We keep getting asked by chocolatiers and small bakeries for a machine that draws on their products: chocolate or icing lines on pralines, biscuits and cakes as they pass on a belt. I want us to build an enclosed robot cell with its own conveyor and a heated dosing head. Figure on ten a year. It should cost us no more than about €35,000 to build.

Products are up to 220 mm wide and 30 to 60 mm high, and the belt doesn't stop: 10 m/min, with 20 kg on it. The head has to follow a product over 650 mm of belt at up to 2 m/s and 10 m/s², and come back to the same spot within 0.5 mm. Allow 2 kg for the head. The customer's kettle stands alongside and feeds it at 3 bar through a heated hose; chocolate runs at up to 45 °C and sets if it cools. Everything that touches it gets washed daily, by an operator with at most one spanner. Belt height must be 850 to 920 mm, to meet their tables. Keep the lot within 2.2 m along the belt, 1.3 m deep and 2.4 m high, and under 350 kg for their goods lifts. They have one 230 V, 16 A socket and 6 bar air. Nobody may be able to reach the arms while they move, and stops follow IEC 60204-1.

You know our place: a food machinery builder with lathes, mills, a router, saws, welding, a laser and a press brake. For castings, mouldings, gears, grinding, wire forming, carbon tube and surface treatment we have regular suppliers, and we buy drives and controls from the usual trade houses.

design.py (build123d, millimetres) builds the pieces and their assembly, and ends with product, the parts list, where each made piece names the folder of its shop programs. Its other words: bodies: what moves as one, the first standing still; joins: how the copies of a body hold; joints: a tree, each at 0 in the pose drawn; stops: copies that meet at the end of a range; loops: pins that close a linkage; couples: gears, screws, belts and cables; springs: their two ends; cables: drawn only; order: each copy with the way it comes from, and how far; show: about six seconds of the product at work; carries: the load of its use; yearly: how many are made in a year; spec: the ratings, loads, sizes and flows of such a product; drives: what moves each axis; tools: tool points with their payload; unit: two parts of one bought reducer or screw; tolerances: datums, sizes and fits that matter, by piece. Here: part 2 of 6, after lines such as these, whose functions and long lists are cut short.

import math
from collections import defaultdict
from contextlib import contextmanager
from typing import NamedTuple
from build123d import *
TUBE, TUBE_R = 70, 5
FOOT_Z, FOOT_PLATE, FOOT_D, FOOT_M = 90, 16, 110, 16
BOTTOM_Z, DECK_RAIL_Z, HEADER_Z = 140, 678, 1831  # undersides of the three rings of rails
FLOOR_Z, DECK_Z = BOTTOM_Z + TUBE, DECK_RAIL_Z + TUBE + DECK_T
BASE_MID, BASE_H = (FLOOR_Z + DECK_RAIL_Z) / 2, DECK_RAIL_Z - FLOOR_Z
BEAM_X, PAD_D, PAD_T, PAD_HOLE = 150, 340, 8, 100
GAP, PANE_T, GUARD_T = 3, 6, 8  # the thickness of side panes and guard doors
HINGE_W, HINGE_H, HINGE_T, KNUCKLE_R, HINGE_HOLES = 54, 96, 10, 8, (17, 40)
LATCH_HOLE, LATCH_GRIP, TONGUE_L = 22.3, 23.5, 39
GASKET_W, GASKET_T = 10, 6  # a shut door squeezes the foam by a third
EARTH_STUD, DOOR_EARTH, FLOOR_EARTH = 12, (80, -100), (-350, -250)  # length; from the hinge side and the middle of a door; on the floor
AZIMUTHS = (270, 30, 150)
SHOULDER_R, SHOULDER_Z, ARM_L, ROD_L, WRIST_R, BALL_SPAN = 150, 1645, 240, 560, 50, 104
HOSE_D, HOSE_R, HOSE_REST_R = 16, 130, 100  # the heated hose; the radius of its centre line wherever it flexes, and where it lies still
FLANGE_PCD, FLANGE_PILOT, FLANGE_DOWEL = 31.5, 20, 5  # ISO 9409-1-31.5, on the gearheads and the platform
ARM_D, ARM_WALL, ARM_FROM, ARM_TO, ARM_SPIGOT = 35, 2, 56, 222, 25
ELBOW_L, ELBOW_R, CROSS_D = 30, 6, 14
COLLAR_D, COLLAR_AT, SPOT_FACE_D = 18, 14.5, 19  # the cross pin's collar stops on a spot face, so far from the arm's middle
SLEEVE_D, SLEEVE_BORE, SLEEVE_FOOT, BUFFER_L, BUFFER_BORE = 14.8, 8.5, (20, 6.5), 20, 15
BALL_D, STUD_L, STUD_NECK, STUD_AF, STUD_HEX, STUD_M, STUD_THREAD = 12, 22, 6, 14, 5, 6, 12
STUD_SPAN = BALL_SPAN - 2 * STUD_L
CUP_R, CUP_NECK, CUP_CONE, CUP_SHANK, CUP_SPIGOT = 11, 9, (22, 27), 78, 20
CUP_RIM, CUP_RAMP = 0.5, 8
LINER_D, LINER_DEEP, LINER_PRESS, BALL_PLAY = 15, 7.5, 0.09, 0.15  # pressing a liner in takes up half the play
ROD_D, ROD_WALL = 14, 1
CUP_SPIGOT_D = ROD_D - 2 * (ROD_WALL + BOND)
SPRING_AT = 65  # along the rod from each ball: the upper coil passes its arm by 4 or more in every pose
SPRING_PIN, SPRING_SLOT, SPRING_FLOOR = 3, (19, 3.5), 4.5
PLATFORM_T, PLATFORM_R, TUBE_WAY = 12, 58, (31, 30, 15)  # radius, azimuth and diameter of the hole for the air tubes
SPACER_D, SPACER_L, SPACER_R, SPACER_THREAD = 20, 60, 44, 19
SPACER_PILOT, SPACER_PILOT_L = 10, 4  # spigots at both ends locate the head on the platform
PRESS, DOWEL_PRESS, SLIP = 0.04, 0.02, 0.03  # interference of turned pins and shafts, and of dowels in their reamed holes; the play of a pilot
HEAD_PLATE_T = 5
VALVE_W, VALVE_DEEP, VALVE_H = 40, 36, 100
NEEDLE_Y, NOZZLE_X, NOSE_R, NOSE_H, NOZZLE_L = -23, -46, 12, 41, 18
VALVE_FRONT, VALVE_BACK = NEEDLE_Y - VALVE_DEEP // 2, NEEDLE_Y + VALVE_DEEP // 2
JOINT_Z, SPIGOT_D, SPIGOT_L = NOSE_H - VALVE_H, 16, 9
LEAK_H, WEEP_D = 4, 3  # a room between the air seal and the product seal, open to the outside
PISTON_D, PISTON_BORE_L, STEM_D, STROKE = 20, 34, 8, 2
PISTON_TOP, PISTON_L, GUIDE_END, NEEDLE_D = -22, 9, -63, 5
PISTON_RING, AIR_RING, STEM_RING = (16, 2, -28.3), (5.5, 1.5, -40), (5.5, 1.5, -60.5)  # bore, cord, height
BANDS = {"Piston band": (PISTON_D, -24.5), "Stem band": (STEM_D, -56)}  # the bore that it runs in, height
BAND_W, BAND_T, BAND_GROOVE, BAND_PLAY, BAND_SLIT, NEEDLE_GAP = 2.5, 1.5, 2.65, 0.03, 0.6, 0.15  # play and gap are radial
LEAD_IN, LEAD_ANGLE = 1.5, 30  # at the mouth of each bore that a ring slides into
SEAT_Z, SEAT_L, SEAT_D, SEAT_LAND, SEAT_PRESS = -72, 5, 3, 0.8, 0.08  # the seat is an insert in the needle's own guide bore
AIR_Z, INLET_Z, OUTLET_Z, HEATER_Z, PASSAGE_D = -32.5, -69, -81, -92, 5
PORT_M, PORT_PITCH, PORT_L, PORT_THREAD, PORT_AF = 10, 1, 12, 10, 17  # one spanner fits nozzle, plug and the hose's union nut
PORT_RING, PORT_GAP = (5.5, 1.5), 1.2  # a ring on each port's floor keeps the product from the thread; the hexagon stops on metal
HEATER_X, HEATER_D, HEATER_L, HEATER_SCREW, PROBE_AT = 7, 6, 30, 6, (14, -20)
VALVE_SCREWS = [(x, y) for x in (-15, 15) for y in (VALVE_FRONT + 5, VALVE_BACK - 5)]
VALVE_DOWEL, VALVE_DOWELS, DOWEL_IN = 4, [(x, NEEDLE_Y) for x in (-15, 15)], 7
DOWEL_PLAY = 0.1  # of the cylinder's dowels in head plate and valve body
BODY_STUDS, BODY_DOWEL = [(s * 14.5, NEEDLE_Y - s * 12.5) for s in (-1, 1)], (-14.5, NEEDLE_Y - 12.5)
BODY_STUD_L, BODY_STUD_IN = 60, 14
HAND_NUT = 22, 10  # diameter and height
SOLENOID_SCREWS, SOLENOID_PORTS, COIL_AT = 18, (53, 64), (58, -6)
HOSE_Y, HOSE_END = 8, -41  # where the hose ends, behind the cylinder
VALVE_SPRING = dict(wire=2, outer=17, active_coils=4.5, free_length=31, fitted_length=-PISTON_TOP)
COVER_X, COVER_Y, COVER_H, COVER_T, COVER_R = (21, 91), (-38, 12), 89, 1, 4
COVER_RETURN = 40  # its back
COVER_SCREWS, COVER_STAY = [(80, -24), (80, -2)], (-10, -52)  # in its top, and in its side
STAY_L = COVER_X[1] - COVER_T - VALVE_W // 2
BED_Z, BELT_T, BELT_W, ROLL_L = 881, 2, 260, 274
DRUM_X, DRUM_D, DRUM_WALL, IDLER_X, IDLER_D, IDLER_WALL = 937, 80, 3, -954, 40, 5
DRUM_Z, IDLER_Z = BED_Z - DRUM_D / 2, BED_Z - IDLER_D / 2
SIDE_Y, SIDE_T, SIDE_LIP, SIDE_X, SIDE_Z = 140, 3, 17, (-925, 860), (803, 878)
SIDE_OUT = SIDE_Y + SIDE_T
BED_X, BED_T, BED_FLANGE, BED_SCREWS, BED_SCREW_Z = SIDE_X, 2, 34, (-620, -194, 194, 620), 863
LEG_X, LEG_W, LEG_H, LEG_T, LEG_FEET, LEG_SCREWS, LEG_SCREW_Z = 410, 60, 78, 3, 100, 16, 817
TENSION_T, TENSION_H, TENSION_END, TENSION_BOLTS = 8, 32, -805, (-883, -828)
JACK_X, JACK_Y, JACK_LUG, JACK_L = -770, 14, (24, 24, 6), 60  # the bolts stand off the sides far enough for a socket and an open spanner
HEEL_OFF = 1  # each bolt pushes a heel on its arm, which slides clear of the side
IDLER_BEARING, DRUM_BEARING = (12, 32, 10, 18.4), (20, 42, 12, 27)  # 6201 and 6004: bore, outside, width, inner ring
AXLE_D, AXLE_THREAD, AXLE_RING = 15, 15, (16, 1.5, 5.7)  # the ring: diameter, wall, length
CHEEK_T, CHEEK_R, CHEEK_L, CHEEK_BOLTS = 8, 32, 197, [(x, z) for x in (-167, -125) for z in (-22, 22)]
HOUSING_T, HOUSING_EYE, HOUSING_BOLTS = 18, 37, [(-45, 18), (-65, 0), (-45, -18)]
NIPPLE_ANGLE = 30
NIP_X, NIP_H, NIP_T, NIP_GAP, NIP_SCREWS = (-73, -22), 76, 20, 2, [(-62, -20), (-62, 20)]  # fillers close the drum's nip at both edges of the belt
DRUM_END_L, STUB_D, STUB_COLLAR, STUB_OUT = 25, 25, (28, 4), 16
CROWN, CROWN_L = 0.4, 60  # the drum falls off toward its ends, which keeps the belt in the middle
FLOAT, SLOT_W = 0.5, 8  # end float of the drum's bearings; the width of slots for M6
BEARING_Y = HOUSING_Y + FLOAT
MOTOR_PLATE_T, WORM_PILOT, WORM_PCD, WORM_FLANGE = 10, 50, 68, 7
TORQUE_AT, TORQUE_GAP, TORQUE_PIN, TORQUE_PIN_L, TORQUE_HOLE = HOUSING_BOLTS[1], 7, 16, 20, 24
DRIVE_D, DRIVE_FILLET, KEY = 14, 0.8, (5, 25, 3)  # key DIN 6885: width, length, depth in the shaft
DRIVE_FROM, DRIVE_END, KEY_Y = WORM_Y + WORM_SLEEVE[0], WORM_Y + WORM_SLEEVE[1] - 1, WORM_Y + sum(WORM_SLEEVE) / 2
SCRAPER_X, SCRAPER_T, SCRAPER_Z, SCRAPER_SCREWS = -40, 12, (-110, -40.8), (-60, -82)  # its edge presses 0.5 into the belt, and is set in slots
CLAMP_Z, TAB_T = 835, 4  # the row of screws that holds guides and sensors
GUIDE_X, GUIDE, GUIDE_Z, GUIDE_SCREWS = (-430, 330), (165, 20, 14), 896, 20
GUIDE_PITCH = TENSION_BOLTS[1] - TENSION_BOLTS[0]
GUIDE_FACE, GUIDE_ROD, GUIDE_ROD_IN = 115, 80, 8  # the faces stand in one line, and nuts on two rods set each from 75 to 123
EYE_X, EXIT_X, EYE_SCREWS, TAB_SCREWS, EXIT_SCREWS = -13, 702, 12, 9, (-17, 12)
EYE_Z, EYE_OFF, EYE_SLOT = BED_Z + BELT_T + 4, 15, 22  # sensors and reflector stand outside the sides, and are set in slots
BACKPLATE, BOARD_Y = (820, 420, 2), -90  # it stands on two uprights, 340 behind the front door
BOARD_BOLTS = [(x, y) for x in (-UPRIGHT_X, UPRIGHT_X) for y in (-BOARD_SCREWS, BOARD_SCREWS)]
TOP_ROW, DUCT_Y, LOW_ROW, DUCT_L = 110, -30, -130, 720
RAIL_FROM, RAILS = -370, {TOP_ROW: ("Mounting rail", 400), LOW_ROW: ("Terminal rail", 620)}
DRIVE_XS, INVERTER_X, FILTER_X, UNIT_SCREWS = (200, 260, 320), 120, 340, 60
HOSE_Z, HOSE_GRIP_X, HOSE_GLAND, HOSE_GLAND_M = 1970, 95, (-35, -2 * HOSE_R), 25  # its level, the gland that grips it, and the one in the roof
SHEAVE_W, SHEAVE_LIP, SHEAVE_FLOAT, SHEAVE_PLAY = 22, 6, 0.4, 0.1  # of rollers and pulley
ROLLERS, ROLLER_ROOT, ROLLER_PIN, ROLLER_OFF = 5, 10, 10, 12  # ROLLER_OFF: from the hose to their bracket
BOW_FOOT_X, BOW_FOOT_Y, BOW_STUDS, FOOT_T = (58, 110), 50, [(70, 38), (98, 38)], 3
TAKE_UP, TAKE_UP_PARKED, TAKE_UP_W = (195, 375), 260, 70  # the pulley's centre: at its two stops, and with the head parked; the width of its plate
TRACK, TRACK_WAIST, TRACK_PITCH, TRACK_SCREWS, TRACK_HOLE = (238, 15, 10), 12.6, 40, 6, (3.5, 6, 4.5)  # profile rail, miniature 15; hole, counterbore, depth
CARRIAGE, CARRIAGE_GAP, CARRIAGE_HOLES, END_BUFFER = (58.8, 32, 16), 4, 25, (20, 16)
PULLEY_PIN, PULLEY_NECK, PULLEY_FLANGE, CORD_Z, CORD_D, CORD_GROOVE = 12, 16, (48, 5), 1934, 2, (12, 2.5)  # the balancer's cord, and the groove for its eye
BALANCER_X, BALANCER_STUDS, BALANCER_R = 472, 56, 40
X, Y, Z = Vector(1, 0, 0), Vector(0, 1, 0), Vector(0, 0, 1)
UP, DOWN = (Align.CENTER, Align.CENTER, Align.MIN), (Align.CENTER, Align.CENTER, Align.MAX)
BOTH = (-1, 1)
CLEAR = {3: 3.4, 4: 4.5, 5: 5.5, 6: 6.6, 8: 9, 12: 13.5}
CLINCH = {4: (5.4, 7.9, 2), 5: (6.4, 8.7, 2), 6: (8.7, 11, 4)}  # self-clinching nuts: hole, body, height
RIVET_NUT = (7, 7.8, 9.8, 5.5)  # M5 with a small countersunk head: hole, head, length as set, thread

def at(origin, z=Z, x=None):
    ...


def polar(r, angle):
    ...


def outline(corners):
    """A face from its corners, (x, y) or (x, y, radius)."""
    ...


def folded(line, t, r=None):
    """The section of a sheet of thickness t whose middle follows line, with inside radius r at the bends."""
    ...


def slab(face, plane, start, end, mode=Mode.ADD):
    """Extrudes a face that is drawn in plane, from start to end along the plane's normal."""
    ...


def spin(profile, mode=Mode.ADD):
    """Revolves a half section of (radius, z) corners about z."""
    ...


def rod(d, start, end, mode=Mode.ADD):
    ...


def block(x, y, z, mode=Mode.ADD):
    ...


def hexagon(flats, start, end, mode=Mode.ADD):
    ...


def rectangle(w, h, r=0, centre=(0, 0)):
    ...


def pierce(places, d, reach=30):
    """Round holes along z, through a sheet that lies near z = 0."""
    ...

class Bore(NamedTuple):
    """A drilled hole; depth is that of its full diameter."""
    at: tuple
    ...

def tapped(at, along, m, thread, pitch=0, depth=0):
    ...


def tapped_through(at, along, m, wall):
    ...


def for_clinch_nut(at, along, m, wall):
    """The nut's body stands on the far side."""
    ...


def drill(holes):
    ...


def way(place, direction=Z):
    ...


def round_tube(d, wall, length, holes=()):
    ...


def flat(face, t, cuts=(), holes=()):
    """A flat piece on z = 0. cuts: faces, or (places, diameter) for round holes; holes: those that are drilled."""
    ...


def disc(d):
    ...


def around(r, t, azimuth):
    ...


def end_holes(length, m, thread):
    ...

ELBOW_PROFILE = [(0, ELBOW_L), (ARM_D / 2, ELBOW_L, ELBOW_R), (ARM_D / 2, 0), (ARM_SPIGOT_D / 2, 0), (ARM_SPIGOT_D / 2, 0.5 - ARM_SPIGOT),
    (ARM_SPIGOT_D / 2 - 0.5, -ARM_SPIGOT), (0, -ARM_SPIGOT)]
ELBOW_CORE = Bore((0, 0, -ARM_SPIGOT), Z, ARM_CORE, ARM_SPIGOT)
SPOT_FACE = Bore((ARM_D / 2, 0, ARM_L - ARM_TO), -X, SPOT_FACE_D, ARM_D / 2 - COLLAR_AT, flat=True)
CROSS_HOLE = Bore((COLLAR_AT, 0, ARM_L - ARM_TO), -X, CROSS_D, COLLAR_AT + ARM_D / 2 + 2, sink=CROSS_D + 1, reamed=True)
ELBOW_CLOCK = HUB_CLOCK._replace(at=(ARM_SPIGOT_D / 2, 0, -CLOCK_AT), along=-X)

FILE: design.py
def make_elbow():
    with BuildPart() as elbow:
        spin(ELBOW_PROFILE)
        drill([ELBOW_CORE, SPOT_FACE, CROSS_HOLE, ELBOW_CLOCK])
    return elbow.part


CROSS_FREE, CROSS_TIGHT, CROSS_ENDS = CROSS_D / 2 - 0.05, (CROSS_D + PRESS) / 2, [(STUD_SPAN + s * ARM_D) / 2 for s in BOTH]
CROSS_SHANK = [(CROSS_FREE - 0.5, 0), (CROSS_FREE, 0.5), (CROSS_FREE, CROSS_ENDS[0] - 1), (CROSS_TIGHT, CROSS_ENDS[0]), (CROSS_TIGHT, STUD_SPAN / 2 + COLLAR_AT),
    (COLLAR_D / 2, STUD_SPAN / 2 + COLLAR_AT)]
CROSS_HEAD = [(COLLAR_D / 2, CROSS_ENDS[1]), (CROSS_FREE, CROSS_ENDS[1]), (CROSS_FREE, STUD_SPAN - 0.5), (CROSS_FREE - 0.5, STUD_SPAN)]


def make_cross_pin():
    """Its first end passes freely through the elbow; it is tight only in the middle."""
    with BuildPart() as pin:
        spin([(0, 0), *CROSS_SHANK, *CROSS_HEAD, (0, STUD_SPAN)])
        drill(end_holes(STUD_SPAN, STUD_M, STUD_THREAD + 2))
    return pin.part


def ball_section(r, neck, blend, corners):
    """Half a ball about the origin, blended into a neck that runs on along +y through corners."""
    with BuildSketch() as section:
        Circle(r)
        Rectangle(r, 2 * r, align=(Align.MIN, Align.CENTER), mode=Mode.INTERSECT)
        add(outline([(0, 0), (neck / 2, 0), *corners, (0, corners[-1][1])]))
        fillet(section.vertices().filter_by(lambda v: abs(v.X - neck / 2) < 0.01 and v.Y < r), blend)
    return section.face()


STUD_RELIEF = (4.6, 2)


def stud_section(stock=0):
    """From the ball's centre toward the thread."""
    m, relief, end = STUD_M / 2, STUD_RELIEF[0] / 2, STUD_L + STUD_THREAD
    return ball_section(BALL_D / 2 + stock, STUD_NECK, 1.6, [
        (STUD_NECK / 2, 11, 3), (STUD_AF / 2 - 0.5, STUD_L - STUD_HEX - 1), (STUD_AF / 2 + 1.5, STUD_L - STUD_HEX + 1), (STUD_AF / 2 + 1.5, STUD_L),
        (relief, STUD_L), (relief, STUD_L + STUD_RELIEF[1]), (m, STUD_L + STUD_RELIEF[1]), (m, end - 0.7), (m - 0.7, end)])


def make_ball_stud():
    with BuildPart() as stud:
        revolve(Plane.XZ * stud_section(), Axis.Z)
        hexagon(STUD_AF, -BALL_D, 2 * STUD_L, Mode.INTERSECT)
    return stud.part


def cup_section():
    r, end = CUP_SPIGOT_D / 2, CUP_SHANK + CUP_SPIGOT
    return ball_section(CUP_R, CUP_NECK, 1.6, [(CUP_NECK / 2, CUP_CONE[0], 3), (ROD_D / 2, CUP_CONE[1]), (ROD_D / 2, CUP_SHANK), (r, CUP_SHANK), (r, end - 0.5),
        (r - 0.5, end)])


CUP_HOLES = [Bore((0, ROD_D / 2, SPRING_AT), -Y, SPRING_PIN - DOWEL_PRESS, ROD_D + 2, reamed=True)]
CUP_FLOOR_R, CUP_EJECT = 2, 3


def make_cup():
    """The ball's centre is the origin; the cup opens toward +x."""
    with BuildPart() as cup:
        revolve(Plane.YZ * cup_section(), Axis.Z)
        mouth = outline([(CUP_RIM, -2 * CUP_R), (CUP_R, -2 * CUP_R), (CUP_R, CUP_RAMP + CUP_R - CUP_RIM), (CUP_RIM, CUP_RAMP)])
        slab(mouth, Plane.XZ, -2 * CUP_R, 2 * CUP_R, Mode.SUBTRACT)
        seat = outline([(1, 0), (1, LINER_D / 2), (-LINER_DEEP, LINER_D / 2, CUP_FLOOR_R), (-LINER_DEEP, CUP_EJECT / 2), (-2 * CUP_R, CUP_EJECT / 2), (-2 * CUP_R, 0)])
        revolve(seat, Axis.X, mode=Mode.SUBTRACT)  # a worn liner is pushed out through the hole
        slab(rectangle(SPRING_SLOT[1], SPRING_SLOT[0], SPRING_SLOT[1] / 2, (0, SPRING_AT)), Plane.YZ, -SPRING_FLOOR, ROD_D, Mode.SUBTRACT)
        drill(CUP_HOLES)
    return cup.part


LINER_OUT, LINER_SEAT, LINER_EDGE = (LINER_D + LINER_PRESS) / 2, (BALL_D + BALL_PLAY) / 2, 1.5


def make_liner():  # the springs keep it seated, through the ball
    with BuildPart() as liner:
        spin([(0, -LINER_DEEP), (LINER_OUT - LINER_EDGE, -LINER_DEEP), (LINER_OUT, LINER_EDGE - LINER_DEEP), (LINER_OUT, CUP_RIM), (0, CUP_RIM)])
        Sphere(LINER_SEAT, mode=Mode.SUBTRACT)
        rod(2 * LINER_SEAT, 0, CUP_RIM, Mode.SUBTRACT)
    return liner.part


def make_rod_tube():
    return round_tube(ROD_D, ROD_WALL, ROD_L - 2 * CUP_SHANK)


SPACERS = [polar(SPACER_R, a + 60) for a in AZIMUTHS]
PLATFORM_STUD_HOLES = [tapped((*around(WRIST_R, s * STUD_SPAN / 2, a), 0), Vector(*around(0, -s, a)), STUD_M, STUD_THREAD + 2) for a in AZIMUTHS for s in BOTH]
TOOL_HOLES = [tapped_through((*polar(FLANGE_PCD / 2, 90 * k), PLATFORM_T / 2), -Z, 5, PLATFORM_T) for k in range(4)]
TOOL_DOWEL, TUBE_HOLE = polar(FLANGE_PCD / 2, 225), polar(*TUBE_WAY[:2])
SPACER_SEATS = [Bore((*p, -PLATFORM_T / 2), Z, SPACER_PILOT, SPACER_PILOT_L + 1, flat=True) for p in SPACERS]


def platform_outline():
    with BuildSketch() as sketch:
        for a in AZIMUTHS:
            add(Rot(0, 0, a) * outline([(0, -STUD_SPAN / 2), (PLATFORM_R + 2, -STUD_SPAN / 2, 2), (PLATFORM_R + 2, STUD_SPAN / 2, 2), (0, STUD_SPAN / 2)]))
        with Locations(*SPACERS):
            Circle(SPACER_D / 2 + 1)
        fillet(sketch.vertices().filter_by(lambda v: Vector(v).length < SPACER_R), 4.5)
    return sketch.face()


def make_platform():
    with BuildPart() as platform:
        slab(platform_outline(), Plane.XY, -PLATFORM_T / 2, PLATFORM_T / 2)
        pierce([(0, 0)], FLANGE_PILOT)
        pierce([TUBE_HOLE], TUBE_WAY[2])
        chamfer(platform.edges().filter_by(GeomType.CIRCLE).filter_by(lambda e: e.is_closed), 1)  # the hose and the tubes pass here
        pierce([TOOL_DOWEL], FLANGE_DOWEL)
        pierce(SPACERS, CLEAR[6])
        drill(TOOL_HOLES + SPACER_SEATS + PLATFORM_STUD_HOLES)
    return platform.part


SPACER_END = [((SPACER_PILOT - SLIP) / 2 - 0.5, 0), ((SPACER_PILOT - SLIP) / 2, 0.5), ((SPACER_PILOT - SLIP) / 2, SPACER_PILOT_L),
    (SPACER_D / 2 - 0.5, SPACER_PILOT_L), (SPACER_D / 2, SPACER_PILOT_L + 0.5)]
SPACER_ALL = SPACER_L + 2 * SPACER_PILOT_L


def make_spacer():
    with BuildPart() as spacer:
        spin([(0, 0), *SPACER_END, *[(r, SPACER_ALL - z) for r, z in SPACER_END[::-1]], (0, SPACER_ALL)])
        drill(end_holes(SPACER_ALL, 6, SPACER_THREAD))
    return spacer.part


# ---------------------------------------------------------------- dosing head
HEAD_PLATE_HOLES = [*[Bore((*p, HEAD_PLATE_T), -Z, CLEAR[4], HEAD_PLATE_T + 1) for p in VALVE_SCREWS], Bore((0, NEEDLE_Y, HEAD_PLATE_T), -Z, 2, HEAD_PLATE_T + 1),
                    *[tapped_through((*p, HEAD_PLATE_T), -Z, 4, HEAD_PLATE_T) for p in COVER_SCREWS],
                    *[Bore((*p, HEAD_PLATE_T), -Z, d, HEAD_PLATE_T + 2, reamed=True)
                      for d, places in ((SPACER_PILOT, SPACERS), (VALVE_DOWEL + DOWEL_PLAY, VALVE_DOWELS)) for p in places]]


def make_head_plate():
    face = outline([(-52, -44, 16), (COVER_X[1], -44, 5), (COVER_X[1], 16, 5), (34, 16, 20), (12, 56, 12), (-12, 56, 12), (-52, -12, 20)])
    return flat(face, HEAD_PLATE_T, [([(0, HOSE_Y)], HOSE_D + 6), ([COIL_AT], 12), rectangle(19, 7, 3.5, (sum(SOLENOID_PORTS) / 2 + 0.5, NEEDLE_Y))],
        HEAD_PLATE_HOLES)


def valve_outline(nose):
    w, front, back = VALVE_W / 2, NEEDLE_Y - NOSE_R, NEEDLE_Y + NOSE_R
    left = [(NOZZLE_X - NOSE_R, back, NOSE_R), (NOZZLE_X - NOSE_R, front, NOSE_R)] if nose else []
    return outline([(-w, VALVE_FRONT, 2), (w, VALVE_FRONT, 2), (w, VALVE_BACK, 2), (-w, VALVE_BACK, 2), *left])


def ring_bore(d, top, bottom):
    """A bore on the needle's axis, with a lead-in for its ring."""
    with Locations((0, NEEDLE_Y, top)):
        Cylinder(d / 2, top - bottom, align=DOWN, mode=Mode.SUBTRACT)
        Cone(d / 2, d / 2 + LEAD_IN * math.tan(math.radians(LEAD_ANGLE)), LEAD_IN, align=DOWN, mode=Mode.SUBTRACT)


SPIGOT_TOP = JOINT_Z + SPIGOT_L
LEAK_ROOM = Bore((0, NEEDLE_Y, JOINT_Z), Z, SPIGOT_D, SPIGOT_L + LEAK_H, sink=SPIGOT_D + 1, flat=True)
CYLINDER_HOLES = [
    *[tapped((*p, 0), -Z, 4, 12.5) for p in VALVE_SCREWS], *[tapped((*p, JOINT_Z), Z, 5, BODY_STUD_IN + 1.5) for p in BODY_STUDS],
    *[Bore(mouth, along, VALVE_DOWEL - DOWEL_PRESS, DOWEL_IN + 1.5, reamed=True) for mouth, along in (*[((*p, 0), -Z) for p in VALVE_DOWELS], ((*BODY_DOWEL, JOINT_Z), Z))],
    Bore((VALVE_W / 2, NEEDLE_Y, AIR_Z), -X, 2.5, (VALVE_W - PISTON_D) / 2 + 1),
    Bore((-VALVE_W / 2, NEEDLE_Y, SPIGOT_TOP + LEAK_H / 2), X, WEEP_D, (VALVE_W - SPIGOT_D) / 2 + 1),
    *[tapped((VALVE_W / 2, NEEDLE_Y, AIR_Z + s * SOLENOID_SCREWS), -X, 3, 5.5) for s in BOTH],
    tapped((PROBE_AT[0], VALVE_FRONT, PROBE_AT[1]), Y, 5, 9), tapped((VALVE_W / 2, *COVER_STAY), -X, 4, 8)]


def make_cylinder():
    with BuildPart() as cylinder:
        slab(valve_outline(nose=False), Plane.XY, JOINT_Z, 0)
        ring_bore(PISTON_D, 0, -PISTON_BORE_L)
        ring_bore(STEM_D, -PISTON_BORE_L, JOINT_Z)
        drill([LEAK_ROOM, *CYLINDER_HOLES])
    return cylinder.part


PORTS = [tapped(mouth, along, PORT_M, PORT_THREAD, PORT_PITCH, PORT_L)._replace(flat=True) for mouth, along in (
    ((0, VALVE_BACK, INLET_Z), -Y), ((VALVE_W / 2, NEEDLE_Y, OUTLET_Z), -X), ((NOZZLE_X, NEEDLE_Y, -VALVE_H), Z))]  # for hose, plug and nozzle
THROAT = Bore((0, NEEDLE_Y, SPIGOT_TOP), -Z, PASSAGE_D, SPIGOT_TOP - OUTLET_Z)
BODY_HOLES = [
    *[Bore(port.at, port.along, PASSAGE_D, depth) for port, depth in zip(PORTS, (VALVE_BACK - NEEDLE_Y - 1, VALVE_W / 2 - NOZZLE_X, VALVE_H + OUTLET_Z))],
    *[Bore((*p, JOINT_Z), -Z, CLEAR[5], NOSE_H + 1) for p in BODY_STUDS], Bore((*BODY_DOWEL, JOINT_Z), -Z, VALVE_DOWEL + DOWEL_PLAY, DOWEL_IN, reamed=True),
    *[Bore((s * HEATER_X, VALVE_FRONT, HEATER_Z), Y, HEATER_D, HEATER_L + 1, reamed=True) for s in BOTH],
    *[tapped((s * HEATER_X, VALVE_FRONT + HEATER_SCREW, -VALVE_H), Z, 4, VALVE_H + HEATER_Z, depth=VALVE_H + HEATER_Z + 1.5) for s in BOTH]]


def make_valve_body():
    with BuildPart() as body:
        slab(valve_outline(nose=True), Plane.XY, -VALVE_H, JOINT_Z)
        slab(Pos(0, NEEDLE_Y) * disc(SPIGOT_D - SLIP), Plane.XY, JOINT_Z, SPIGOT_TOP)
        chamfer(body.edges().sort_by(Axis.Z)[-1], 0.5)
        ring_bore(STEM_D, SPIGOT_TOP, SEAT_Z - SEAT_L)
        drill([THROAT, *PORTS, *BODY_HOLES])
    return body.part


SEAT_R = (STEM_D + SEAT_PRESS) / 2


def make_seat():  # a wearing part, which a hook draws out
    with BuildPart() as seat:
        spin([(SEAT_D / 2, -SEAT_L), (SEAT_R - 0.5, -SEAT_L), (SEAT_R, 0.5 - SEAT_L), (SEAT_R, 0), (SEAT_D / 2 + SEAT_LAND, 0), (SEAT_D / 2, -SEAT_LAND)])
    return seat.part


def groove(ring, bore):
    """Root diameter and width of the groove for an O-ring that seals in bore, squeezed by 15%."""
    return round(bore - 1.7 * ring[1], 1), {2: 2.65, 1.5: 2}[ring[1]]


PISTON_R, STEM_R = PISTON_D / 2 - NEEDLE_GAP, STEM_D / 2 - NEEDLE_GAP
NEEDLE_GROOVES = [  # height, bore, root, width
    *[(ring[2], bore, *groove(ring, bore)) for ring, bore in ((STEM_RING, STEM_D), (AIR_RING, STEM_D), (PISTON_RING, PISTON_D))],
    *[(z, bore, bore - 2 * (BAND_T + BAND_PLAY), BAND_GROOVE) for bore, z in BANDS.values()]]
NEEDLE_TIP = SEAT_Z - SEAT_LAND - SEAT_D / 2 + 0.5
NEEDLE_PROFILE = [(0, -STROKE), (STEM_R, -STROKE), (STEM_R, PISTON_TOP), (PISTON_R, PISTON_TOP), (PISTON_R, PISTON_TOP - PISTON_L + 0.5),
    (PISTON_R - 0.5, PISTON_TOP - PISTON_L),
                  (STEM_R, PISTON_TOP - PISTON_L), (STEM_R, GUIDE_END), (NEEDLE_D / 2, GUIDE_END - 2), (NEEDLE_D / 2, NEEDLE_TIP + NEEDLE_D / 2 - 0.5),
                  (0.5, NEEDLE_TIP), (0, NEEDLE_TIP)]


def make_needle():
    with BuildPart() as needle:
        spin(NEEDLE_PROFILE)
        for z, bore, root, width in NEEDLE_GROOVES:
            spin([(root / 2, z - width / 2), (bore, z - width / 2), (bore, z + width / 2), (root / 2, z + width / 2)], Mode.SUBTRACT)
    return needle.part


def make_valve_spring():
    return round_tube(VALVE_SPRING["outer"], VALVE_SPRING["wire"], VALVE_SPRING["fitted_length"])


PORT_RELIEF, PORT_SCREW, PORT_NOSE = (8.4, 1.5), PORT_THREAD - 1.5 * PORT_PITCH, PORT_L - 0.1
PORT_END = [(PORT_M / 2, PORT_SCREW - 0.6), (PORT_M / 2 - 0.6, PORT_SCREW), (PORT_M / 2 - 0.6, PORT_L - PORT_GAP), (PORT_RING[0] / 2, PORT_L - PORT_GAP),
    (PORT_RING[0] / 2, PORT_NOSE)]


def port_stud(hex_l):
    """The hexagon, and what goes into a port along +z: relief, thread, and the nose for the ring."""
    hexagon(PORT_AF, -hex_l, 0)
    spin([(0, 0), (PORT_RELIEF[0] / 2, 0), (PORT_RELIEF[0] / 2, PORT_RELIEF[1]), (PORT_M / 2, PORT_RELIEF[1]), *PORT_END, (0, PORT_NOSE)])


NOZZLE_HEX, NOZZLE_BORES = 4, (3, 1.5)
NOZZLE_TIP = [(1.5, -NOZZLE_L), (3, -NOZZLE_HEX - 4), (3, -NOZZLE_HEX)]
NOZZLE_CORE = Bore((0, 0, PORT_NOSE), -Z, NOZZLE_BORES[0], PORT_NOSE + NOZZLE_HEX + 5)


def make_nozzle():
    with BuildPart() as nozzle:
        port_stud(NOZZLE_HEX)
        spin([(0, -NOZZLE_L), *NOZZLE_TIP, (0, -NOZZLE_HEX)])
        pierce([(0, 0)], NOZZLE_BORES[1])
        drill([NOZZLE_CORE])
    return nozzle.part


PLUG_HEX, PLUG_PIN, PLUG_L = 5, PASSAGE_D - 0.2, (VALVE_W - PASSAGE_D) / 2


def make_port_plug():  # opens the outlet passage to a brush; its pin fills the dead end
    with BuildPart() as plug:
        port_stud(PLUG_HEX)
        rod(PLUG_PIN, PORT_NOSE, PLUG_L)
    return plug.part


HAND_NUT_HOLE = tapped((0, 0, 0), Z, 5, 6, depth=7.5)


def make_hand_nut():  # blind, and fluted for wet fingers
    d, high = HAND_NUT
    with BuildPart() as nut:
        rod(d, 0, high)
        chamfer(nut.edges().filter_by(GeomType.CIRCLE), 0.5)
        pierce([polar(d / 2 + 2, a) for a in range(0, 360, 60)], 8)
        drill([HAND_NUT_HOLE])
    return nut.part


def make_valve_cover():
    t, (left, right), (front, back) = COVER_T, COVER_X, COVER_Y
    with BuildPart() as cover:
        slab(folded([(left, front + t / 2), (right - t / 2, front + t / 2), (right - t / 2, back - t / 2), (right - COVER_RETURN, back - t / 2)], t, COVER_R),
            Plane.XY, -COVER_H, -2 * t - 0.5)
        slab(folded([(right - t / 2, -10), (right - t / 2, -t / 2), (right - 19, -t / 2)], t), Plane.XZ, COVER_R + t + 1 - back, -front - COVER_R - t - 1)
        pierce(COVER_SCREWS, CLEAR[4], 5)
        drill([Bore((right, *COVER_STAY), -X, 5, t + 1)])
    return cover.part


# ---------------------------------------------------------------- conveyor
LEG_SIDE_BOLTS = [x * LEG_X + s * LEG_SCREWS for x in BOTH for s in BOTH]
SLOT_BOLTS = [*[(x, IDLER_Z) for x in TENSION_BOLTS], *[(DRUM_X + x, DRUM_Z + z) for x, z in CHEEK_BOLTS]]

def side_holes(s):
    """The holes for the clinch nuts of the front (s = -1) or back side."""
    sixes = [x + k * GUIDE_PITCH / 2 for x in GUIDE_X for k in BOTH] if s > 0 else [EXIT_X + x for x in EXIT_SCREWS]
    places = [*[(6, *p) for p in SLOT_BOLTS], *[(6, x, CLAMP_Z) for x in sixes], *[(6, EYE_X + k * TAB_SCREWS, CLAMP_Z) for k in BOTH]]
    return [for_clinch_nut((x, s * SIDE_T, z - SIDE_Z[0]), Y * -s, m, SIDE_T) for m, x, z in places]


def side_drilled(s):
    return side_holes(s) + [Bore((x, s * SIDE_T, LEG_SCREW_Z - SIDE_Z[0]), Y * -s, CLEAR[5], SIDE_T + 1) for x in LEG_SIDE_BOLTS]


def conveyor_side(s):
    t, h, nose = SIDE_T, SIDE_Z[1] - SIDE_Z[0], SIDE_X[0] + 30
    with BuildPart() as side:
        slab(folded([(s * t / 2, h), (s * t / 2, t / 2), (s * SIDE_LIP, t / 2)], t), Plane.YZ, nose, SIDE_X[1])
        slab(outline([(nose, h), (SIDE_X[0], h), (SIDE_X[0], 42), (nose, 2 * t + 2)]), Plane.XZ, min(0, -s * t), max(0, -s * t))
        drill(side_drilled(s) + [Bore((x, s * t, BED_SCREW_Z - SIDE_Z[0]), Y * -s, CLEAR[5], t + 1) for x in BED_SCREWS])
    return side.part


def make_front_side():
    return conveyor_side(-1)


def make_back_side():
    return conveyor_side(1)


BED_HOLES = [for_clinch_nut((x, s * SIDE_Y, BED_SCREW_Z - BED_Z), Y * -s, 5, BED_T) for x in BED_SCREWS for s in BOTH]


def make_slider_bed():
    edge = SIDE_Y - BED_T / 2
    with BuildPart() as bed:
        slab(folded([(-edge, -BED_FLANGE), (-edge, -BED_T / 2), (edge, -BED_T / 2), (edge, -BED_FLANGE)], BED_T), Plane.YZ, *BED_X)
        drill(BED_HOLES + [Bore((x, s * SIDE_Y, z - BED_Z), Y * -s, CLINCH[6][1] + 2, BED_T + 1) for x, z in SLOT_BOLTS if z > DRUM_Z for s in BOTH])
    return bed.part


LEG_HOLES = [for_clinch_nut((x * LEG_SCREWS, s * SIDE_Y, LEG_SCREW_Z - DECK_Z), Y * -s, 5, LEG_T) for x in BOTH for s in BOTH]


def make_conveyor_leg():
    edge = SIDE_Y - LEG_T / 2
    with BuildPart() as leg_:
        slab(folded([(-edge, LEG_H), (-edge, LEG_T / 2), (edge, LEG_T / 2), (edge, LEG_H)], LEG_T), Plane.YZ, -LEG_W / 2, LEG_W / 2)
        pierce([(0, s * LEG_FEET) for s in BOTH], CLEAR[6])
        drill(LEG_HOLES)
    return leg_.part


TENSION_HOLES = [Bore((0, 0, TENSION_T), -Z, CLEAR[6], TENSION_T + 1, sink=13.4)]


def make_tension_arm():
    r, end = TENSION_H / 2, TENSION_END - IDLER_X
    slots = [rectangle(26, SLOT_W, SLOT_W / 2, (x - IDLER_X, 0)) for x in TENSION_BOLTS]
    return flat(outline([(-r, -r, r), (end, -r), (end, r), (-r, r, r)]), TENSION_T, slots, TENSION_HOLES)


JACK_HOLES = [tapped_through((JACK_Y, 0, JACK_LUG[2]), -Z, 6, JACK_LUG[2])]


def lug_outline(start=0):
    w, h, _ = JACK_LUG
    return outline([(start, -h / 2), (w, -h / 2, 4), (w, h / 2, 4), (start, h / 2)])


def make_jack_lug():
    return flat(lug_outline(), JACK_LUG[2], holes=JACK_HOLES)


def make_jack_heel():
    return flat(lug_outline(HEEL_OFF), JACK_LUG[2])


IDLER_SEAT = IDLER_BEARING[1] - 0.02  # N7: the outer ring turns


def make_idler():
    with BuildPart() as idler:
        rod(IDLER_D, -ROLL_L / 2, ROLL_L / 2)
        rod(IDLER_D - 2 * IDLER_WALL, -ROLL_L / 2, ROLL_L / 2, Mode.SUBTRACT)
        for s in BOTH:  # bearing seats
            r, end = IDLER_SEAT / 2, ROLL_L / 2
            spin([(0, s * end), (r + 0.5, s * end), (r, s * (end - 0.5)), (r, s * (end - IDLER_BEARING[2])), (0, s * (end - IDLER_BEARING[2]))], Mode.SUBTRACT)
    return idler.part


IDLER_SHOULDER, AXLE_R = ROLL_L / 2 - IDLER_BEARING[2], IDLER_BEARING[0] / 2 - 0.01  # the inner rings stand still, and slide on
AXLE_END = [(AXLE_R - 0.5, SIDE_OUT), (AXLE_R, SIDE_OUT - 0.5), (AXLE_R, IDLER_SHOULDER - 0.3), (AXLE_D / 2, IDLER_SHOULDER - 0.3)]
AXLE_HOLES = [tapped((0, 0, s * SIDE_OUT), Z * -s, 6, AXLE_THREAD) for s in BOTH]


def make_idler_axle():
    with BuildPart() as axle:
        spin([(0, SIDE_OUT), *AXLE_END, *[(r, -z) for r, z in AXLE_END[::-1]], (0, -SIDE_OUT)])
        drill(AXLE_HOLES)
    return axle.part


def make_axle_ring():  # between bearing and arm
    return round_tube(*AXLE_RING)


DRUM_SEAT, DRUM_LIP, DRUM_PRESS, STUB_PRESS = 75, 12, 0.06, 0.05
DRUM_CROWN = [(DRUM_D / 2 - CROWN, ROLL_L / 2), (DRUM_D / 2, ROLL_L / 2 - CROWN_L)]
DRUM_RECESS = [(DRUM_SEAT / 2, ROLL_L / 2), (DRUM_SEAT / 2, ROLL_L / 2 - DRUM_LIP - 0.2), (DRUM_D / 2 - DRUM_WALL, ROLL_L / 2 - DRUM_LIP - 0.2)]


def make_drum_shell():
    half = [*DRUM_CROWN[::-1], *DRUM_RECESS]
    with BuildPart() as shell:
        spin([*half, *[(r, -z) for r, z in half[::-1]]])
    return shell.part


DRUM_END_R, DRUM_HUB_R = (DRUM_SEAT + DRUM_PRESS) / 2, STUB_D / 2 + 8
DRUM_END_BORE = [(STUB_D / 2 + 0.5, 0), (STUB_D / 2, -0.5), (STUB_D / 2, -DRUM_END_L)]


def make_drum_end():  # pressed onto its stub and into the shell, so that no weld pulls the drum
    with BuildPart() as end:
        spin([(DRUM_END_R, 0), (DRUM_END_R, 0.5 - DRUM_LIP), (DRUM_END_R - 0.5, -DRUM_LIP), (DRUM_HUB_R, -DRUM_LIP), (DRUM_HUB_R, -DRUM_END_L),
            *DRUM_END_BORE[::-1]])
    return end.part


STUB_STOP, STUB_TIGHT, STUB_FREE = ROLL_L / 2 - DRUM_END_L, (STUB_D + STUB_PRESS) / 2, STUB_D / 2 - 0.1
STUB_FROM, BEARING_SEAT, JOURNAL_R = STUB_STOP - STUB_COLLAR[1], (DRUM_BEARING[0] + 0.01) / 2, DRIVE_D / 2 - 0.01  # the seat is k6
STUB_ROOT = [(0, STUB_FROM), (STUB_COLLAR[0] / 2, STUB_FROM), (STUB_COLLAR[0] / 2, STUB_STOP), (STUB_TIGHT, STUB_STOP), (STUB_TIGHT, ROLL_L / 2),
    (STUB_FREE, ROLL_L / 2 + 1), (STUB_FREE, BEARING_Y), (BEARING_SEAT, BEARING_Y), (BEARING_SEAT, BEARING_Y + STUB_OUT - 0.5)]
STUB_PROFILE = [*STUB_ROOT, (BEARING_SEAT - 0.5, BEARING_Y + STUB_OUT), (0, BEARING_Y + STUB_OUT)]
DRIVE_PROFILE = [*STUB_ROOT, (BEARING_SEAT - 0.1, BEARING_Y + STUB_OUT + 0.5), (BEARING_SEAT - 0.1, DRIVE_FROM), (JOURNAL_R, DRIVE_FROM, DRIVE_FILLET),
    (JOURNAL_R, DRIVE_END - 0.5), (JOURNAL_R - 0.5, DRIVE_END), (0, DRIVE_END)]
DRIVE_HOLE = tapped((0, 0, DRIVE_END), -Z, 6, 14)


def make_drum_stub():  # pressed through the drum's end from inside, up to its collar
    with BuildPart() as stub:
        spin(STUB_PROFILE)
    return stub.part


def make_drive_stub():  # it also has a shoulder and a key for the gearmotor
    with BuildPart() as stub:
        spin(DRIVE_PROFILE)
        slab(rectangle(KEY[0], KEY[1], KEY[0] / 2, (0, KEY_Y)), Plane.YZ, DRIVE_D / 2 - KEY[2], DRIVE_D, Mode.SUBTRACT)
        drill([DRIVE_HOLE])
    return stub.part


def nip_outline():
    with BuildSketch() as sketch:
        add(outline([(NIP_X[0], -NIP_H / 2, 5), (NIP_X[1], -NIP_H / 2), (NIP_X[1], NIP_H / 2), (NIP_X[0], NIP_H / 2, 5)]))
        Circle(DRUM_D / 2 + NIP_GAP, mode=Mode.SUBTRACT)
    return sketch.face()


def make_nip_guard():
    return flat(nip_outline(), NIP_T, [(NIP_SCREWS, CLEAR[5])])


CHEEK_HOLES = [tapped_through((*p, CHEEK_T), -Z, m, CHEEK_T) for m, places in ((8, HOUSING_BOLTS), (5, NIP_SCREWS)) for p in places]


def make_drum_cheek():
    r, left, right, low = CHEEK_R, SCRAPER_X - 25, SCRAPER_X + 19, SCRAPER_SCREWS[1] - 14
    face = outline([(-CHEEK_L, -r, 2), (left, -r, 3), (left, low, 3), (right, low, 3), (right, -r, 3), (r, -r, r), (r, r, r), (-CHEEK_L, r, 2)])
    cuts = [([(0, 0)], HOUSING_EYE), *[rectangle(SLOT_W, 12, SLOT_W / 2, (SCRAPER_X, z)) for z in SCRAPER_SCREWS],
        *[rectangle(30, SLOT_W, SLOT_W / 2, p) for p in CHEEK_BOLTS]]
    return flat(face, CHEEK_T, cuts, CHEEK_HOLES)


def housing_outline(r=CHEEK_R):
    return outline([(r, -r, r), (r, r, r), (r - 82, r, 14), (-82, 0, 13), (r - 82, -r, 14)])


NIPPLE = at((*polar(CHEEK_R, NIPPLE_ANGLE), HOUSING_T / 2), polar(1, NIPPLE_ANGLE), Z)
GREASE_HOLES = [tapped(NIPPLE.position, -way(NIPPLE), 6, 7, depth=8.5), Bore(NIPPLE.position, -way(NIPPLE), 2.5, CHEEK_R - DRUM_BEARING[1] / 2 + 1)]


def make_bearing_housing():
    with BuildPart() as housing:
        slab(housing_outline(), Plane.XY, 0, HOUSING_T)
        rod(HOUSING_EYE, 0, HOUSING_T, Mode.SUBTRACT)
        rod(DRUM_BEARING[1], 0, DRUM_BEARING[2] + 2 * FLOAT, Mode.SUBTRACT)
        Cone(DRUM_BEARING[1] / 2 + 0.5, DRUM_BEARING[1] / 2, 0.5, align=UP, mode=Mode.SUBTRACT)
        pierce(HOUSING_BOLTS, CLEAR[8])
        drill(GREASE_HOLES)  # grease keeps water out of the seat, and lets the outer ring float
    return housing.part


WORM_BOLTS = [polar(WORM_PCD / 2, 45 + 90 * k) for k in range(4)]
MOTOR_PLATE_HOLES = [tapped_through((*p, MOTOR_PLATE_T), -Z, 6, MOTOR_PLATE_T) for p in WORM_BOLTS]


def make_motor_plate():
    face = outline([(44, -44, 44), (44, 44, 44), (-38, 44, 14), (-102, 0, 20), (-38, -44, 14)])
    return flat(face, MOTOR_PLATE_T, [([(0, 0)], WORM_PILOT + 0.4), ([TORQUE_AT], TORQUE_HOLE)], MOTOR_PLATE_HOLES)


def make_torque_pin():
    with BuildPart() as pin:
        rod(TORQUE_PIN, 0, TORQUE_PIN_L)
        chamfer(pin.edges().sort_by(Axis.Z)[-1], 0.5)
        pierce([(0, 0)], SLEEVE_BORE)
    return pin.part


SCRAPER_SECTION = [(-SCRAPER_T / 2, SCRAPER_Z[0]), (SCRAPER_T / 2, SCRAPER_Z[0]), (SCRAPER_T / 2, SCRAPER_Z[1]), (SCRAPER_T / 2 - 1, SCRAPER_Z[1]),
    (-SCRAPER_T / 2, SCRAPER_Z[1] - 9)]
SCRAPER_HOLES = [tapped((0, z, s * SIDE_OUT), Z * -s, 6, 16) for z in SCRAPER_SCREWS for s in BOTH]


def make_scraper():
    with BuildPart() as scraper:
        slab(outline(SCRAPER_SECTION), Plane.XY, -SIDE_OUT, SIDE_OUT)
        drill(SCRAPER_HOLES)
    return scraper.part


GUIDE_HOLES = [tapped((s * GUIDE_SCREWS, 0, 0), Z, 6, GUIDE_ROD_IN + 1.5, depth=11) for s in BOTH]
GUIDE_LEAD = 40  # each end is cut back by so many degrees, to lead the products in


def make_guide():
    l, h, t = GUIDE
    back = t * math.tan(math.radians(GUIDE_LEAD))
    with BuildPart() as guide:
        slab(outline([(-l / 2, 0), (l / 2, 0), (l / 2 - back, t), (back - l / 2, t)]), Plane.XZ, -h / 2, h / 2)
        drill(GUIDE_HOLES)
    return guide.part


def make_guide_bracket():
    """Like the other brackets, it is measured from the row of screws."""
    rise = IDLER_Z - CLAMP_Z
    slots = [rectangle(CLEAR[6], rise + CLEAR[6], CLEAR[6] / 2, (s * GUIDE_PITCH / 2, rise / 2)) for s in BOTH]
    return flat(rectangle(76, 86, 4, (0, 35)), TAB_T, [*slots, ([(s * GUIDE_SCREWS, GUIDE_Z - CLAMP_Z) for s in BOTH], CLEAR[6])])


EYE_BOLTS = [(s * EYE_SCREWS, EYE_Z - CLAMP_Z) for s in BOTH]
TAB_BOLTS = [s * TAB_SCREWS for s in BOTH]


def eye_slots(places):
    return [rectangle(CLEAR[6], EYE_SLOT, CLEAR[6] / 2, (x, 0)) for x in places]


def make_eye_bracket():
    face = outline([(-18, -16, 2), (18, -16, 2), (18, 32, 2), (35, 32, 2), (35, 90, 2), (-35, 90, 2), (-35, 32, 2), (-18, 32, 2)])
    return flat(face, TAB_T, [*eye_slots(TAB_BOLTS), (EYE_BOLTS, CLEAR[3])])


def make_exit_bracket():
    return flat(rectangle(60, 102, 2, (0, 32)), TAB_T, [*eye_slots(EXIT_SCREWS), (EYE_BOLTS, CLEAR[3])])


def make_reflector_bracket():
    return flat(rectangle(34, 90, 2, (0, 29)), TAB_T, eye_slots(TAB_BOLTS))


RAIL_BOLTS = [(RAIL_FROM + x, y) for y, (_, length) in RAILS.items() for x in (20, length - 20)]
DUCT_BOLTS = [(s * (DUCT_L / 2 - 60), DUCT_Y) for s in BOTH]
UNITS = [*[("Servo drive", x, TOP_ROW) for x in DRIVE_XS], ("Inverter", INVERTER_X, TOP_ROW), ("Mains filter", FILTER_X, LOW_ROW)]
UNIT_BOLTS = [(x, y + s * UNIT_SCREWS) for _, x, y in UNITS for s in BOTH]
EARTH_AT = (275, -140)
BACKPLATE_HOLES = [for_clinch_nut((*p, BACKPLATE[2]), -Z, 5, BACKPLATE[2]) for p in [*RAIL_BOLTS, *DUCT_BOLTS, *UNIT_BOLTS]]


def make_backplate():
    return flat(rectangle(*BACKPLATE[:2], 5), BACKPLATE[2], [(BOARD_BOLTS, CLEAR[6]), ([EARTH_AT], CLEAR[6])], BACKPLATE_HOLES)


# ---------------------------------------------------------------- hose take-up
BOW_Z, TAKE_UP_Z, TAKE_UP_Y, STUD_HOLE = HOSE_Z - HOSE_R, HEADER_Z + TUBE + FOOT_T, -HOSE_R, 8
ROLLER_PLACES = [at((HOSE_R + x, ROLLER_OFF, BOW_Z + z), -Y, X)
    for x, z in (polar(HOSE_R - HOSE_D / 2 - ROLLER_ROOT, 180 - 90 * (k + 0.5) / ROLLERS) for k in range(ROLLERS))]


def make_roller_bracket():  # from the middle of the roof pad
    (left, right), t, low, top = BOW_FOOT_X, FOOT_T, 14, HOSE_Z - HEADER_Z - 6
    web = outline([(right, low), (right, TUBE + low, 5), (HOSE_R - 4, top - 30, 5), (HOSE_R - 4, top, 5), (6, top, HOSE_R - 20), (6, low, 5)])
    with BuildPart() as bracket:
        slab(folded([(BOW_FOOT_Y, t / 2), (ROLLER_OFF + t / 2, t / 2), (ROLLER_OFF + t / 2, low)], t), Plane.YZ, left, right)
        slab(web, Plane.XZ, -ROLLER_OFF - t, -ROLLER_OFF)
        pierce(BOW_STUDS, STUD_HOLE, t)
        drill([Bore(place.position - Z * HEADER_Z, Y, CLEAR[6], t + 1) for place in ROLLER_PLACES])
    return bracket.part


TRACK_X, BALANCER_Y = sum(TAKE_UP) / 2, TAKE_UP_Y + BALANCER_R - 5  # the balancer's cord runs along the rail
TRACK_BOLTS = [(k - (TRACK_SCREWS - 1) / 2) * TRACK_PITCH for k in range(TRACK_SCREWS)]
TAKE_UP_HOLES = [tapped_through((TRACK_X + x, TAKE_UP_Y, FOOT_T), -Z, 3, FOOT_T) for x in TRACK_BOLTS]


def make_slide_plate():
    """It lies across the right beam and the right rail, measured from the middle of the cell; its tab holds the gland that grips the hose."""
    t, y, half, high = FOOT_T, HOSE_GLAND[1], HOSE_GLAND_M, HOSE_Z - TAKE_UP_Z + FOOT_T
    (left, right), (near, far), (front, back) = ((middle - reach, middle + reach) for middle, reach in ((BEAM_X, 25), (BALANCER_X, 20), (TAKE_UP_Y, TAKE_UP_W / 2)))
    face = outline([(left, y - half), (right, y - half, 3), (right, front, 5), (far, front, 3), (far, 2 * BALANCER_Y - front, 3), (near, 2 * BALANCER_Y - front, 3),
        (near, back, 5), (left, back, 3)])
    with BuildPart() as plate:
        slab(face, Plane.XY, 0, t)
        slab(folded([(left, t / 2), (HOSE_GRIP_X + t / 2, t / 2), (HOSE_GRIP_X + t / 2, high + half)], t), Plane.XZ, -y - half, half - y)
        slab(Pos(y, high) * disc(HOSE_GLAND_M + 0.2), Plane.YZ, HOSE_GRIP_X, HOSE_GRIP_X + t, Mode.SUBTRACT)
        drill(TAKE_UP_HOLES)
    return plate.part


CARRIAGE_Z, CARRIAGE_BOLTS = TAKE_UP_Z + CARRIAGE[2], [(x * CARRIAGE_HOLES / 2, y * CARRIAGE_HOLES / 2) for x in BOTH for y in BOTH]
PULLEY_SEAT, PULLEY_END = HOSE_Z - CARRIAGE_Z - SHEAVE_W / 2, HOSE_Z - CARRIAGE_Z + SHEAVE_W / 2 + SHEAVE_FLOAT
PULLEY_AXLE = [(PULLEY_FLANGE[0] / 2, PULLEY_FLANGE[1] - 0.5), (PULLEY_FLANGE[0] / 2 - 0.5, PULLEY_FLANGE[1]), (PULLEY_NECK / 2, PULLEY_FLANGE[1]),
    (PULLEY_NECK / 2, PULLEY_SEAT), ((PULLEY_PIN - SLIP) / 2, PULLEY_SEAT), ((PULLEY_PIN - SLIP) / 2, PULLEY_END - 1), ((PULLEY_PIN - SLIP) / 2 - 1, PULLEY_END)]
CORD_EYE = [CORD_Z - CARRIAGE_Z + s * CORD_GROOVE[1] / 2 for s in BOTH]
PULLEY_THREAD = tapped((0, 0, PULLEY_END), -Z, 6, 15)
PULLEY_AXLE_HOLES = [Bore((*p, 0), Z, CLEAR[3], PULLEY_FLANGE[1] + 1) for p in CARRIAGE_BOLTS]


def make_pulley_axle():
    with BuildPart() as axle:
        spin([(0, 0), (PULLEY_FLANGE[0] / 2 - 0.5, 0), (PULLEY_FLANGE[0] / 2, 0.5), *PULLEY_AXLE, (0, PULLEY_END)])
        spin([(r / 2, z) for r, ends in ((CORD_GROOVE[0], CORD_EYE), (PULLEY_NECK, CORD_EYE[::-1])) for z in ends], Mode.SUBTRACT)
        drill([PULLEY_THREAD, *PULLEY_AXLE_HOLES])
    return axle.part


# ---------------------------------------------------------------- standard parts
CAP = {3: (5.5, 2.5), 4: (7, 3), 5: (8.5, 4), 6: (10, 5), 8: (13, 6), 12: (18, 10)}  # ISO 4762: head, key
BUTTON = {3: (5.7, 1.65, 2), 4: (7.6, 2.2, 2.5), 5: (9.5, 2.75, 3), 6: (10.5, 3.3, 4)}  # ISO 7380: head, height, key
HEX = {4: (7, 2.8, 3.2), 6: (10, 4, 5.2), 8: (13, 5.3, 6.8), 16: (24, 10, 14.8)}  # across flats, bolt's head, nut
BOLT_FLANGE = {6: (14.2, 1.1), 8: (18, 1.2)}  # DIN 6921: diameter, rim
STANDARDS = {"Cap screw": "ISO4762", "Button screw": "ISO7380", "Hexagon bolt": "ISO4017", "Countersunk screw": "ISO10642"}


def make_screw(kind, m, length):
    with BuildPart() as screw:
        rod(m, -length, 0)
        chamfer(screw.edges().sort_by(Axis.Z)[0], 0.1 * m)
        if kind == "Cap screw":
            spin([(0, 0), (CAP[m][0] / 2, 0), (CAP[m][0] / 2, m, 0.1 * m), (0, m)])
            hexagon(CAP[m][1], 0.45 * m, m, Mode.SUBTRACT)
        elif kind == "Button screw":
            head, high, key = BUTTON[m]
            spin([(0, 0), (head / 2, 0), (head / 2, 0.15 * high), (0.4 * head, 0.7 * high, 0.5 * m), (0.22 * head, high), (0, high)])
            hexagon(key, 0.4 * high, high, Mode.SUBTRACT)
        elif kind == "Flange bolt":
            flange, rim = BOLT_FLANGE[m]
            hexagon(HEX[m][0], 0, 1.1 * m)
            spin([(0, 0), (flange / 2, 0), (flange / 2, rim), (HEX[m][0] / 2 - 0.5, 2 * rim), (0, 2 * rim)])
        elif kind == "Hexagon bolt":
            hexagon(HEX[m][0], 0, HEX[m][1])
        else:
            Cone(m / 2, 1.12 * m - 0.03, 0.62 * m - 0.03, align=DOWN)
            hexagon(2 * m / 3, -0.4 * m, 0, Mode.SUBTRACT)
    return screw.part


def hex_ring(flats, bore, high):
    with BuildPart() as ring:
        hexagon(flats, 0, high)
        rod(bore, 0, high, Mode.SUBTRACT)
    return ring.part


def make_nut(m):
    return hex_ring(HEX[m][0], m, HEX[m][2])


def make_threaded_rod(m, length):
    with BuildPart() as stud:
        rod(m, -length, 0)
        chamfer(stud.edges().filter_by(GeomType.CIRCLE), 0.1 * m)
    return stud.part


def make_set_screw(m, length):
    with BuildPart() as screw:
        add(make_threaded_rod(m, length))
        hexagon(m / 2, -m / 2, 0, Mode.SUBTRACT)
    return screw.part


def make_dowel(d, length):
    with BuildPart() as dowel:
        rod(d, 0, length)
        chamfer(dowel.edges().filter_by(GeomType.CIRCLE), 0.1 * d)
    return dowel.part


def make_o_ring(ring):
    with BuildPart() as o_ring:
        Torus((ring[0] + ring[1]) / 2, ring[1] / 2)
    return o_ring.part


def make_band(bore):  # slit, to be opened over the needle
    with BuildPart() as band:
        add(round_tube(bore - 2 * BAND_PLAY, BAND_T, BAND_W))
        block((0, bore), (-BAND_SLIT / 2, BAND_SLIT / 2), (0, BAND_W), Mode.SUBTRACT)
    return band.part


def make_inner_ring(bearing):
    return round_tube(bearing[3], (bearing[3] - bearing[0]) / 2, bearing[2])


def make_outer_ring(bearing):
    _, outside, width, inner = bearing
    r, race, seal = outside / 2, outside / 2 - 2.5, inner / 2 + 0.05
    with BuildPart() as ring:
        spin([(r, 0), (r, width), (race, width), (race, width - 0.3), (seal, width - 0.3), (seal, 0.3), (race, 0.3), (race, 0)])
    return ring.part


def turned(profile):
    with BuildPart() as piece:
        spin(profile)
    return piece.part


def make_key():
    return flat(rectangle(KEY[0], KEY[1], KEY[0] / 2), KEY[0])


# ---------------------------------------------------------------- bought fittings
def make_foot_base():
    return turned([(0, 0), (FOOT_D / 2, 0, 2), (FOOT_D / 2, 11, 4), (14, 18), (FOOT_M / 2, 18), (FOOT_M / 2, 8), (0, 8)])


def make_foot_stud():
    with BuildPart() as stud:
        rod(FOOT_M, 8, FOOT_Z + 40)
        for s in BOTH:  # spanner flats
            block((-FOOT_M, FOOT_M), (s * 10 - 3.5, s * 10 + 3.5), (22, 34), Mode.SUBTRACT)
    return stud.part


def hinge_leaf(s):
    """The axis is y, HINGE_T above the door's face; s = -1 gives the leaf on the post, with the pin."""
    axis, quarter = Plane((0, 0, HINGE_T), X, -Y), HINGE_H / 4
    mine, others = ([(-2 * quarter, -quarter), (quarter, 2 * quarter)], [(-quarter, quarter)]) if s < 0 else ([(0.1 - quarter, quarter - 0.1)],
        [(-2 * quarter, 0.1 - quarter), (quarter - 0.1, 2 * quarter)])
    with BuildPart() as leaf:
        slab(outline([(s * GAP / 2, -HINGE_H / 2), (s * HINGE_W / 2, -HINGE_H / 2, 5), (s * HINGE_W / 2, HINGE_H / 2, 5), (s * GAP / 2, HINGE_H / 2)]),
            Plane.XY, 0, HINGE_T)
        for span in others:
            slab(disc(2 * KNUCKLE_R + 0.6), axis, *span, Mode.SUBTRACT)
        for span in mine:
            slab(disc(2 * KNUCKLE_R), axis, *span)
        if s < 0:
            slab(disc(6), axis, -quarter, quarter)
            with Locations(*[(-HINGE_HOLES[0], k * HINGE_HOLES[1], HINGE_T) for k in BOTH]):
                CounterBoreHole(CLEAR[5] / 2, 4.6, 5.5)
        else:
            slab(disc(6.1), axis, -quarter, quarter, Mode.SUBTRACT)
            with Locations(*[h.at for h in LEAF_HOLES]):
                Cylinder(2.5, LEAF_HOLES[0].thread, align=UP, mode=Mode.SUBTRACT)
    return leaf.part


LEAF_HOLES = [tapped((HINGE_HOLES[0], s * HINGE_HOLES[1], 0), Z, 5, 8) for s in BOTH]


def make_latch_housing():
    return turned([(7.05, 0.1 - LATCH_GRIP), (11, 0.1 - LATCH_GRIP), (11, 0), (14, 0), (14, 3), (12.5, 5), (9.1, 5), (9.1, 2), (7.05, 2)])


def latch_spindle(wing):
    with BuildPart() as spindle:
        spin([(0, -LATCH_GRIP - 0.1), (7, -LATCH_GRIP - 0.1), (7, 2.05), (9, 2.05), (9, 14 if wing else 3), (0, 14 if wing else 3)])
        slab(rectangle(8, 8), Plane.XY, -LATCH_GRIP - 3.1, -LATCH_GRIP)
        if wing:
            slab(outline([(-25, -3, 2), (0, -6), (25, -3, 2), (25, 3, 2), (0, 6), (-25, 3, 2)]), Plane.XY, 9, 24)
        else:
            slab(rectangle(7, 7), Plane.XY, 3, 7)  # for a square key
    return spindle.part


def make_latch_tongue():
    with BuildPart() as tongue:
        slab(outline([(-10, -9, 9), (TONGUE_L, -9, 4), (TONGUE_L, 9, 4), (-10, 9, 9)]), Plane.XY, 0, 3)
        slab(rectangle(8, 8), Plane.XY, 0, 3, Mode.SUBTRACT)
        for s in BOTH:  # ramps, which draw the door onto its gasket
            slab(outline([(s * 2, 3), (s * 9, 0.5), (s * 9, 3)]), Plane.YZ, 14, TONGUE_L, Mode.SUBTRACT)
    return tongue.part


GLAND_THREAD = 12


def make_gland(m, bore):
    with BuildPart() as gland:
        hexagon(m + 5, 0, 6.5)
        spin([(0, -GLAND_THREAD), (m / 2, -GLAND_THREAD), (m / 2, 6.5), (m / 2 + 2, 12), (m / 2 + 2, 27, 5), (0, 27)])
        rod(bore, -GLAND_THREAD, 27, Mode.SUBTRACT)
    return gland.part


def make_grommet(hole, bore, wall):
    return turned([(bore / 2, -wall), (hole / 2, -wall), (hole / 2, 0), (hole / 2 + 2, 0), (hole / 2 + 2, 2, 1), (bore / 2, 2, 1)])


def make_clinch_nut(m):
    hole, body, high = CLINCH[m]
    return turned([(m / 2, -0.9), (hole / 2, -0.9), (hole / 2, 0), (body / 2, 0), (body / 2, high), (m / 2, high)])


def make_rivet_nut():  # setting folds a collar behind the wall, which isn't drawn
    hole, head, length, thread = RIVET_NUT
    return turned([(2.8, 0), (head / 2, 0), (hole / 2, (hole - head) / 2), (hole / 2, -length), (2.5, -length), (2.5, thread - length), (2.8, thread - length)])


def make_washer(bore, outside, thick):
    return round_tube(outside, (outside - bore) / 2, thick)


def make_grease_nipple():  # DIN 71412 A
    with BuildPart() as nipple:
        hexagon(7, 0, 3)
        spin([(0, -5.5), (3, -5.5), (3, 3), (2.4, 4.5), (2.4, 6), (3.25, 7.5, 1), (2.2, 10.5), (0, 10.5)])
    return nipple.part


def make_weld_stud():  # ISO 13918 PT
    return turned([(0, 0), (3.75, 0), (3.75, 1), (3, 1), (3, EARTH_STUD - 0.6), (2.4, EARTH_STUD), (0, EARTH_STUD)])


def make_cover_stay():
    with BuildPart() as stay:
        hexagon(7, 0, STAY_L)
        rod(4, -6, 0)
        rod(4, STAY_L - 8, STAY_L, Mode.SUBTRACT)
    return stay.part


def make_gasket(span):
    w, h = span - 1, BASE_H - 1
    return flat(rectangle(w, h), GASKET_T, [rectangle(w - 2 * GASKET_W, h - 2 * GASKET_W)])
